**Product**
A quick-detachable (QD) tapered bushing, size SDS. It fastens a pulley, sprocket or coupling to a keyed 1-3/8 in shaft.

**Who needs it and why**
Maintenance fitters and builders of belt and chain drives. They want to place a wheel anywhere along a shaft, centre it, and remove it later without a puller.

**What it must fit**
- Shaft: 34.925 mm, +0/-0.05 mm, with a 5/16 in square key. The key's top is 38.43 mm from the shaft's far side.
- SDS hub: taper 1 in 16 on the diameter, bore 19.05 mm long. The bushing's cone is 55.56 mm at its large end.
- Three 1/4-20 UNC cap screws, grade 5, on a 68.26 mm circle, tightened to 12.2 N·m. Some hubs are tapped and others drilled clear, so screws must work from either side.
- Flange diameter: 80.96 mm, by the size standard.

**Targets**
- Carry the SDS rating of 565 N·m. If the grip slips, the key alone must hold that torque without the bushing yielding along it.
- Stay where the fitter puts it on the shaft while the hub goes on.
- Leave at least 2.5 mm between hub and flange when tight.
- Come off with its own screws, then slide off and refit by hand.
- Overall length up to 37 mm; mass up to 0.65 kg.
- Nothing standing out beyond the flange's rim.

**Use and environment**
- Indoors, behind a machine guard, assembled dry.
- No rust after months in a store.

**Volume**
3,000 a year, in lots of a few hundred.

**Maker**
A general power-transmission works with sawing, turning, milling, grinding, broaching, pressing, heat treatment and surface finishing. It buys in castings, forgings, sintered parts, standard hardware and bar.

---

**What the joint has to do**

The bushing must slide on by hand and then grip hard. I hold the bore to +0.025 mm. With the smallest shaft, that leaves 0.075 mm of diameter to close before any grip starts. At 1 in 16, this takes 0.075 × 16 = 1.2 mm of draw, about one turn of a 1/4-20 screw.

Each screw at 12.2 N·m pulls about 12.2 / (0.2 × 0.00635) = 9.6 kN, so three pull 29 kN. On a stress area of 20.5 mm² that is 470 N/mm², under the 586 N/mm² proof stress of grade 5.

The cone's half angle is 1.79 degrees. With friction of 0.15, which is an assumption, the normal force is 28.8 / (0.031 + 0.15) = 159 kN. The bore then carries 0.15 × 159 × 17.46 = about 420 N·m. The key has to take the rest of the 565 N·m, and all of it if the grip fails.

**Closing a steel ring by hand tools**

A solid tapered sleeve would be the simplest shape. Closing it by 0.075 mm on 34.925 mm means a strain of 0.21%, or 450 N/mm² at 210,000 N/mm². That is past the yield point of plain medium carbon steel, and squeezing the sleeve that far would take more than the three screws can give. One slit through the full length lets the ring bend instead.

The slit could run through the keyway, where the wall is already thin. But closing the bore by 0.075 mm narrows the slit by π × 0.075 = 0.24 mm. A keyway split down its roof would narrow by about as much and jam on the key before the bore gripped. So the slit goes opposite the keyway. It is 2.0 mm wide, a stock saw's width, and stays well open.

The price is that the ring bends most at the keyway, where only about 5.8 mm of steel stands between roof and cone near the small end. This is why I keep the bore's tolerance tight: less play means less bending.

**Cone and flange in one piece**

The hub is 19.05 mm long. A cone of 22.23 mm straight under the flange would leave 3.2 mm when the hub's far end is level with the barrel's end. But a hub that starts there can be drawn up by 1.2 mm as the bore closes, which would leave only 2.0 mm, and 0.1 mm on a hub's diameter moves it by 1.6 mm. A plain neck 3.5 mm long between cone and flange makes up for both. Both ends of the bore and the small end of the cone have 0.8 mm chamfers, which lead in the shaft and the hub. At the neck's root a groove of 1 mm radius, about 0.5 mm deep, gives the finishing insert somewhere to run out.

The flange is 11.11 mm thick. It has to hold the screw threads and a radial hole in its rim. At 8 mm, the rim's chamfers would leave a 6.4 mm land, narrower than that hole. At 15 mm the bushing would be 40.7 mm long and weigh about 0.71 kg, over both limits. The chosen thickness gives 36.84 mm overall.

**Screws from either side**

Six holes alternate at 60 degrees on the 68.26 mm circle. Three are tapped 1/4-20, for screws that come through a drilled hub. Three are plain, 7.14 mm, for screws that go on into a tapped hub. The first tapped hole sits 30 degrees from the keyway, so the slit and the radial hole both run midway between these six.

The cap screws are 1-3/8 in long, or 34.9 mm, to reach over the neck. Past a 1.6 mm washer, 19.05 mm of drilled hub and a first gap of 6.7 mm, they have 7.6 mm left for the flange's thread. They are threaded over at least 25 mm, so that they can also push the hub off.

The cone locks itself, since 1.79 degrees is far below the friction angle. It has to be pushed off. On a tapped hub, the screws move to the flange's tapped holes and press on the hub's face between its own holes.

On a drilled hub, those tapped holes face the hub's clearance holes, and the screws would find nothing to press on. So the flange has three more tapped holes, each 17 degrees on from a tapped one. At 30 degrees, one of them would run into the slit. At 17 degrees, 3.2 mm of steel is left beside the slit and 3.1 mm beside the next hole, and the screws land 3.3 mm clear of a 7.14 mm hole in the hub.

**Holding its place on the shaft**

Before the hub is on, nothing grips. A set screw straight onto the shaft would hold, but its point raises a burr, and the bore has at most 0.075 mm of play to pass over it. I put the screw over the key instead. It presses the key into its seat and leaves the shaft unmarked.

The hub covers the barrel, so the screw goes in radially at mid-thickness of the flange. Tapped all the way from rim to keyway, the thread would be 19.2 mm long, three diameters. A 6.75 mm counterdrill, 8 mm deep, cuts that to about 11 mm. It only just clears the screw, and its mouth is opened only to 7.2 mm, because this hole lies where the ring bends most.

The screw is a bought 1/4-20 × 3/8 in socket set screw with a cup point, in hardened alloy steel. It waits 1.0 mm clear of the keyway's roof and reaches the key after 1.33 mm, just over one turn. About 7.2 mm of full thread is engaged there, and its outer end lies 10 mm below the rim.

**Steel for the keyway's wall**

If the key carries everything, its force is 565,000 / 19 = 29.7 kN. The loaded wall is about 3.96 mm high and 36.8 mm long, so the pressure is about 204 N/mm². C45 yields at about 305 N/mm² as normalised bar.

Grey iron would machine faster and stand that pressure. But I estimate about 250 N/mm² of bending stress opposite the slit as a steel ring closes. Iron is about half as stiff, so it would see about 125, which is half the tensile strength of a common grade. The stress is higher at the mouths of the set screw hole, where steel can yield a little but iron could crack. C45 it is.

The keyway is 7.94 mm wide and 38.76 mm from roof to far side of bore, which leaves 0.33 mm over the key.

**Making 3,000 a year**

The body is turned from slugs sawn off 3-1/4 in bar. Much of the slug becomes chips: it weighs at least 1.5 kg. A forging would save steel, but it needs dies, draft and stock on every face, and all the working faces would still be machined. It becomes worth another look if one blank serves many bores.

- **Turning:** the flange side comes first and gives a true rim to grip. Cone and bore are then cut together in the second chucking, so that they run true to each other.
- **Broaching:** the keyway runs straight through and is cut while the ring is still closed.
- **Drilling and tapping:** the flange holes go right through, with both mouths countersunk.
- **Slitting:** this comes last, because the ring springs when it is cut.
- **Finish:** tumbling, then a thin phosphate coat that leaves fits and threads free.

**Order of assembly**

1. Gauge bore, cone and threads; slit, deburr and coat the body.
2. Run the set screw in from the rim until its point is just short of the keyway.
3. Oil lightly and box with three cap screws and lock washers, packed loose.
4. At the machine, wipe off the oil. Fit key and bushing, tighten the set screw onto the key, put the hub on, then tighten the cap screws in rotation.

**Check against the brief**

- **Shaft, key and hub sizes:** met at nominal sizes, with 0.33 mm over the key.
- **565 N·m through the joint:** to be tested. The cone needs friction of about 0.08 to hold it; I assume 0.15.
- **Key alone at 565 N·m:** met by calculation, 204 against 305 N/mm², with a key as long as the bushing.
- **Stays in place while the hub goes on:** to be tested; the set screw takes up to 8 N·m.
- **Gap of 2.5 mm:** to be tested. On the smallest shaft, with a hub 0.1 mm wide of its size, the neck leaves 2.0 + 3.5 − 1.6 = 3.9 mm. The 0.1 mm is a guess, and the tight cone also stretches the hub, so the gap has to be measured on the widest hubs.
- **Screws from either side:** met. Through a drilled hub they have 7.6 mm of the flange's thread, against 5.6 mm in a standard nut; into a tapped hub they reach 34.9 − 1.6 − 11.1 − 6.7 = 15.5 mm.
- **Off with its own screws:** met on tapped and drilled hubs with a solid face between their holes, where about 51 mm of shaft is free behind the flange. A screw with its head needs 34.9 + 6.4 = 41 mm to go in. When it meets the hub, its head still stands up to 26 mm off the flange, and a hex key takes about 25 mm more. With a bearing closer than that, it is missed: the brief promises no jacking threads in the hub, so the screws can push only from the flange's side. Unless the buyer can assure that room, shorter screws for pushing have to go in the box.
- **Slides off and refits:** to be tested. The largest shaft has no play in the smallest bore, and I expect a little steel to yield at the mouths of the set screw hole on first tightening, with an estimated 0.002 mm lasting change in the bore. That comes from putting the screw over the key and the slit opposite, and a smallest bore once tightened on a smaller shaft could then bind on the largest. The bore's lower limit has to rise by more than this change.
- **Length up to 37 mm:** met, 36.84 mm.
- **Flange diameter of 80.96 mm:** met as drawn, 3-3/16 in.
- **Mass up to 0.65 kg:** met. The solid works out at 76 cm³ × 7.85 = about 0.60 kg.
- **Nothing beyond the rim:** met by the body and the set screw, which waits 8.7 mm below the rim. Narrowly missed with cap screws in the plain holes: a hex head 12.8 mm across its corners can reach 34.1 + 6.4 = 40.5 mm from the axis, and the hole's play adds up to 0.4 mm, against the rim's 40.48 mm. The cure is socket heads, 9.5 mm across, with lock washers no wider: 34.1 + 4.8 + 0.4 = 39.3 mm. The buyer has to agree to them in place of grade 5, and the smaller heads have to be tested on the flange: outside the plain holes' 8 mm mouths they press with at least 9,600 / 20.6 = 466 N/mm², over C45's yield point. Even without countersinks it would be 9,600 / 30.8 = 312 N/mm², so a harder flange, or a hard flat washer wider than the head but within the rim, has to be worked out first.
- **Rust in store:** to be tested, with phosphate and light oil.

**Open points**

None of these is settled, and the model that follows leaves them out:

- **Hold up its release:** the gap measured on the widest hubs, the bore's lower limit, and the buyer's answer, the cure for the pressure and its test on socket heads, since the plain holes' mouths may have to change.
- **Can wait until boxing:** the socket-head screws and their washers, and the buyer's answer on free shaft behind the flange, which decides whether shorter screws for pushing go in too.

design.py (build123d, millimetres) builds the pieces and their assembly, and ends with product, the parts list, where each made piece names the folder of its shop programs. Its other words: bodies: what moves as one, the first standing still; joints: a tree, each at 0 in the pose drawn; order: each copy with the way it comes from, and how far; show: about six seconds of the product at work; comes_out: pulls right out; part_of: the larger machine; yearly: how many are made in a year; spec: the ratings, loads, sizes and flows of such a product.

FILE: design.py
"""QD bushing, size SDS, in steel, with a keyed bore of 1-3/8 in.

Three 1/4-20 cap screws draw the split cone into the hub of a pulley or sprocket, which closes the bore on the shaft.
They and their lock washers are packed loose and go in only with the hub.
"""
from math import atan2, cos, degrees, radians, sin, tan

from build123d import *


INCH = 25.4

# Flange: QD size SDS
FLANGE_D = (3 + 3 / 16) * INCH
FLANGE_T = 7 / 16 * INCH
CHAMFER = 0.8  # on rim and bore

# Barrel: fits the cone of a QD hub, size SDS
CONE_D = (2 + 3 / 16) * INCH  # at the neck
TAPER = 1 / 16  # on the diameter
CONE_L = 7 / 8 * INCH
NECK_L = 3.5  # keeps hub and flange apart when the hub is drawn up
BARREL_L = CONE_L + NECK_L
RELIEF_R = 1.0  # round groove at the neck's root, where fatigue stress gathers
RELIEF_DEPTH = 0.5
LENGTH = FLANGE_T + BARREL_L
NOSE_D = CONE_D - TAPER * CONE_L
RELIEF_D = CONE_D - 2 * RELIEF_DEPTH

# Bore and keyway: for a 1-3/8 in shaft with a 5/16 in square key, ANSI B17.1
BORE_D = (1 + 3 / 8) * INCH
BORE_LIMIT = 0.025  # H7: the less play there is to close, the less the ring bends at the keyway
KEY_W = 5 / 16 * INCH
KEY_ROOF = 1.526 * INCH - BORE_D / 2  # the middle of its limits, 1.518 to 1.534 in across the bore
KEY_TOP = 1.513 * INCH - BORE_D / 2  # of the key in the shaft's keyseat
SLIT_W = 2.0

# Flange holes: QD size SDS, for 1/4-20 UNC cap screws; angles count from the keyway
BOLT_CIRCLE = (2 + 11 / 16) * INCH
SCREWS = 3
THREAD_D = INCH / 4
PITCH = INCH / 20
TAPPED_ANGLE = 30
TAPPED_MOUTH = 7.0
JACK_ANGLE = TAPPED_ANGLE + 17  # tapped too, but meets solid hub and clears the slit
PLAIN_D = 9 / 32 * INCH
PLAIN_ANGLE = TAPPED_ANGLE + 180 / SCREWS
PLAIN_MOUTH = 8.0

# Set screw over the key: 1/4-20 UNC x 3/8 in with a cup point, ASME B18.3
SET_Z = -FLANGE_T / 2
SET_MOUTH = 7.2  # only an edge break, because the ring bends here as it closes
COUNTERDRILL_D = 17 / 64 * INCH  # just clears screw and tap
COUNTERDRILL_DEPTH = 8.0  # from the rim
DRILL_POINT = 140
SET_L = 3 / 8 * INCH
SET_SOCKET = INCH / 8
SET_SOCKET_DEPTH = 3.5
SET_CUP_D = 3.2
SET_CUP_DEPTH = 1.0
SET_CHAMFER = 0.7
SET_CLEAR = 1.0  # its point stands back from the keyway's roof
SET_TURNS_IN = (KEY_ROOF + SET_CLEAR - KEY_TOP) / PITCH  # until its cup seats on the shaft's key
SET_TURNS_OUT = 15  # off its thread and right out of the rim

KEY_DROP = 30
LEAN = degrees(atan2((FLANGE_D - NOSE_D - TAPER * CHAMFER) / 2, BARREL_L))
HEIGHT = FLANGE_D / 2 * cos(radians(LEAN)) + (FLANGE_T - CHAMFER) * sin(radians(LEAN))


def point_length(d):
    """The length of a drill's point."""
    return d / 2 / tan(radians(DRILL_POINT / 2))


def make_body():
    """The flange's face lies on z = 0, the barrel points to -z and the keyway to +x."""
    with BuildPart() as body:
        # Flange, cone and bore
        with BuildSketch(Plane.XZ) as section:
            Polygon((BORE_D / 2, 0), (BORE_D / 2, -LENGTH), (NOSE_D / 2, -LENGTH), (CONE_D / 2, -FLANGE_T - NECK_L),
                    (CONE_D / 2, -FLANGE_T), (FLANGE_D / 2, -FLANGE_T), (FLANGE_D / 2, 0), align=None)
            bore, nose, _, rim = section.vertices().group_by(Axis.X)
            chamfer(bore + nose + rim, CHAMFER)
            with Locations((RELIEF_D / 2 + RELIEF_R, -FLANGE_T - RELIEF_R)):
                Circle(RELIEF_R, mode=Mode.SUBTRACT)
        revolve(axis=Axis.Z)

        # Tapped and plain holes in turn, and the tapped holes that push the hub off
        for angle, d, mouth in ((TAPPED_ANGLE, THREAD_D, TAPPED_MOUTH), (PLAIN_ANGLE, PLAIN_D, PLAIN_MOUTH),
                                (JACK_ANGLE, THREAD_D, TAPPED_MOUTH)):
            with PolarLocations(BOLT_CIRCLE / 2, SCREWS, angle):
                with Locations(Pos(), Pos(Z=-FLANGE_T) * Rot(X=180)):
                    CounterSinkHole(d / 2, mouth / 2, FLANGE_T, counter_sink_angle=90)

        # Keyway, and the slit opposite it
        with BuildSketch():
            Rectangle(KEY_ROOF, KEY_W, align=(Align.MIN, Align.CENTER))
            Rectangle(FLANGE_D, SLIT_W, align=(Align.MAX, Align.CENTER))
        extrude(amount=-LENGTH, mode=Mode.SUBTRACT)

        # Set screw hole, tapped into the keyway
        with Locations(Pos(FLANGE_D / 2, 0, SET_Z) * Rot(Y=90)):
            CounterSinkHole(COUNTERDRILL_D / 2, SET_MOUTH / 2, COUNTERDRILL_DEPTH, counter_sink_angle=90)
            with Locations((0, 0, -COUNTERDRILL_DEPTH)):
                Cone(0, COUNTERDRILL_D / 2, point_length(COUNTERDRILL_D),
                     align=(Align.CENTER, Align.CENTER, Align.MAX), mode=Mode.SUBTRACT)
            Hole(THREAD_D / 2, FLANGE_D / 2 - BORE_D / 2)
    return body.part


def make_set_screw():
    """The cup point lies on z = 0, the socket looks to +z."""
    with BuildPart() as screw:
        Cylinder(THREAD_D / 2, SET_L, align=(Align.CENTER, Align.CENTER, Align.MIN))
        point, top = screw.edges().filter_by(GeomType.CIRCLE).sort_by(Axis.Z)
        chamfer(point, (THREAD_D - SET_CUP_D) / 2)
        chamfer(top, SET_CHAMFER)
        Cone(SET_CUP_D / 2, 0, SET_CUP_DEPTH, align=(Align.CENTER, Align.CENTER, Align.MIN), mode=Mode.SUBTRACT)
        with BuildSketch(Plane.XY.offset(SET_L)):
            RegularPolygon(SET_SOCKET / 2, 6, major_radius=False)
        extrude(amount=-SET_SOCKET_DEPTH, mode=Mode.SUBTRACT)
    return screw.part


BODY_PLACE = Pos(Z=HEIGHT) * Rot(X=90 - LEAN) * Rot(Z=-KEY_DROP)
SET_PLACE = BODY_PLACE * Pos(KEY_ROOF + SET_CLEAR, 0, SET_Z) * Rot(Y=90)

if __name__ == "__main__":
    assembly = Compound(children=[
        BODY_PLACE * make_body(),  # Body-1
        SET_PLACE * make_set_screw(),  # Set screw-1
    ])

SHAFT_AXIS = BODY_PLACE.z_axis.direction
SET_AXIS = SET_PLACE.z_axis.direction
RATED_TORQUE = 565  # N m, QD size SDS
KEY_WALL_R = (BORE_D / 2 + KEY_ROOF) / 2

product = {
    "name": "QD bushing SDS, 1-3/8 in bore",
    "yearly": 3000,
    "part_of": "belt or chain drive",
    # The three cap screws and lock washers that are boxed with it, and the user's hub, shaft and key, are left out
    "pieces": {
        "Body": {"folder": "body", "material": "steel C45", "finish": "dark grey phosphated steel"},
        "Set screw": {"bought": "socket set screw 1/4-20 UNC x 3/8 in, cup point, ASME B18.3",
                      "material": "alloy steel 42CrMo4", "finish": "blackened steel", "grams": 2,
                      "threads": [{"male": True, "d": THREAD_D, "pitch": PITCH, "from": [0, 0, 0], "to": [0, 0, SET_L]}]},
    },
    "bodies": {"bushing": ["Body-1"], "set screw": ["Set screw-1"]},
    # The screw's way in ends on the shaft's key, which is the user's and is left out
    "joints": [{"name": "set screw", "type": "screw", "on": "bushing", "moves": "set screw", "at": SET_PLACE.position,
                "axis": -SET_AXIS, "pitch": PITCH, "range": [-SET_TURNS_OUT * 360, SET_TURNS_IN * 360], "comes_out": True}],
    "order": [{"put": ["Body-1"]},
              {"put": ["Set screw-1"], "from": SET_AXIS, "travel": FLANGE_D / 2 - KEY_ROOF}],
    "show": [{"move": {"set screw": -SET_TURNS_OUT * 360}, "seconds": 2},
             {"move": {"set screw": SET_TURNS_IN * 360}, "seconds": 3},
             {"move": {"set screw": 0}, "seconds": 1}],
    "spec": {
        "grams": 600,
        # The rated torque stands as the key's whole push on the keyway's wall, though friction carries most of it
        "loads": [{"on": "Body-1", "newtons": 1000 * RATED_TORQUE / KEY_WALL_R, "way": BODY_PLACE.y_axis.direction,
                   "at": (BODY_PLACE * Pos(KEY_WALL_R, KEY_W / 2, -LENGTH / 2)).position},
                  {"joint": "set screw", "newton_metres": 8}],
        "mates": [["Body-1", "QD bush SDS", BODY_PLACE.position - SHAFT_AXIS * (FLANGE_T + NECK_L), -SHAFT_AXIS],
                  ["Body-1", "bore 1-3/8 in with keyway 5/16 in, ANSI B17.1", BODY_PLACE.position, SHAFT_AXIS],
                  *[["Body-1", "1/4-20", (BODY_PLACE * Pos(Z=-FLANGE_T) * hole).position, -SHAFT_AXIS]
                    for hole in PolarLocations(BOLT_CIRCLE / 2, SCREWS, TAPPED_ANGLE)],
                  *[["Body-1", "1/4-20", (BODY_PLACE * hole).position, SHAFT_AXIS]
                    for hole in PolarLocations(BOLT_CIRCLE / 2, SCREWS, JACK_ANGLE)]],
    },
}
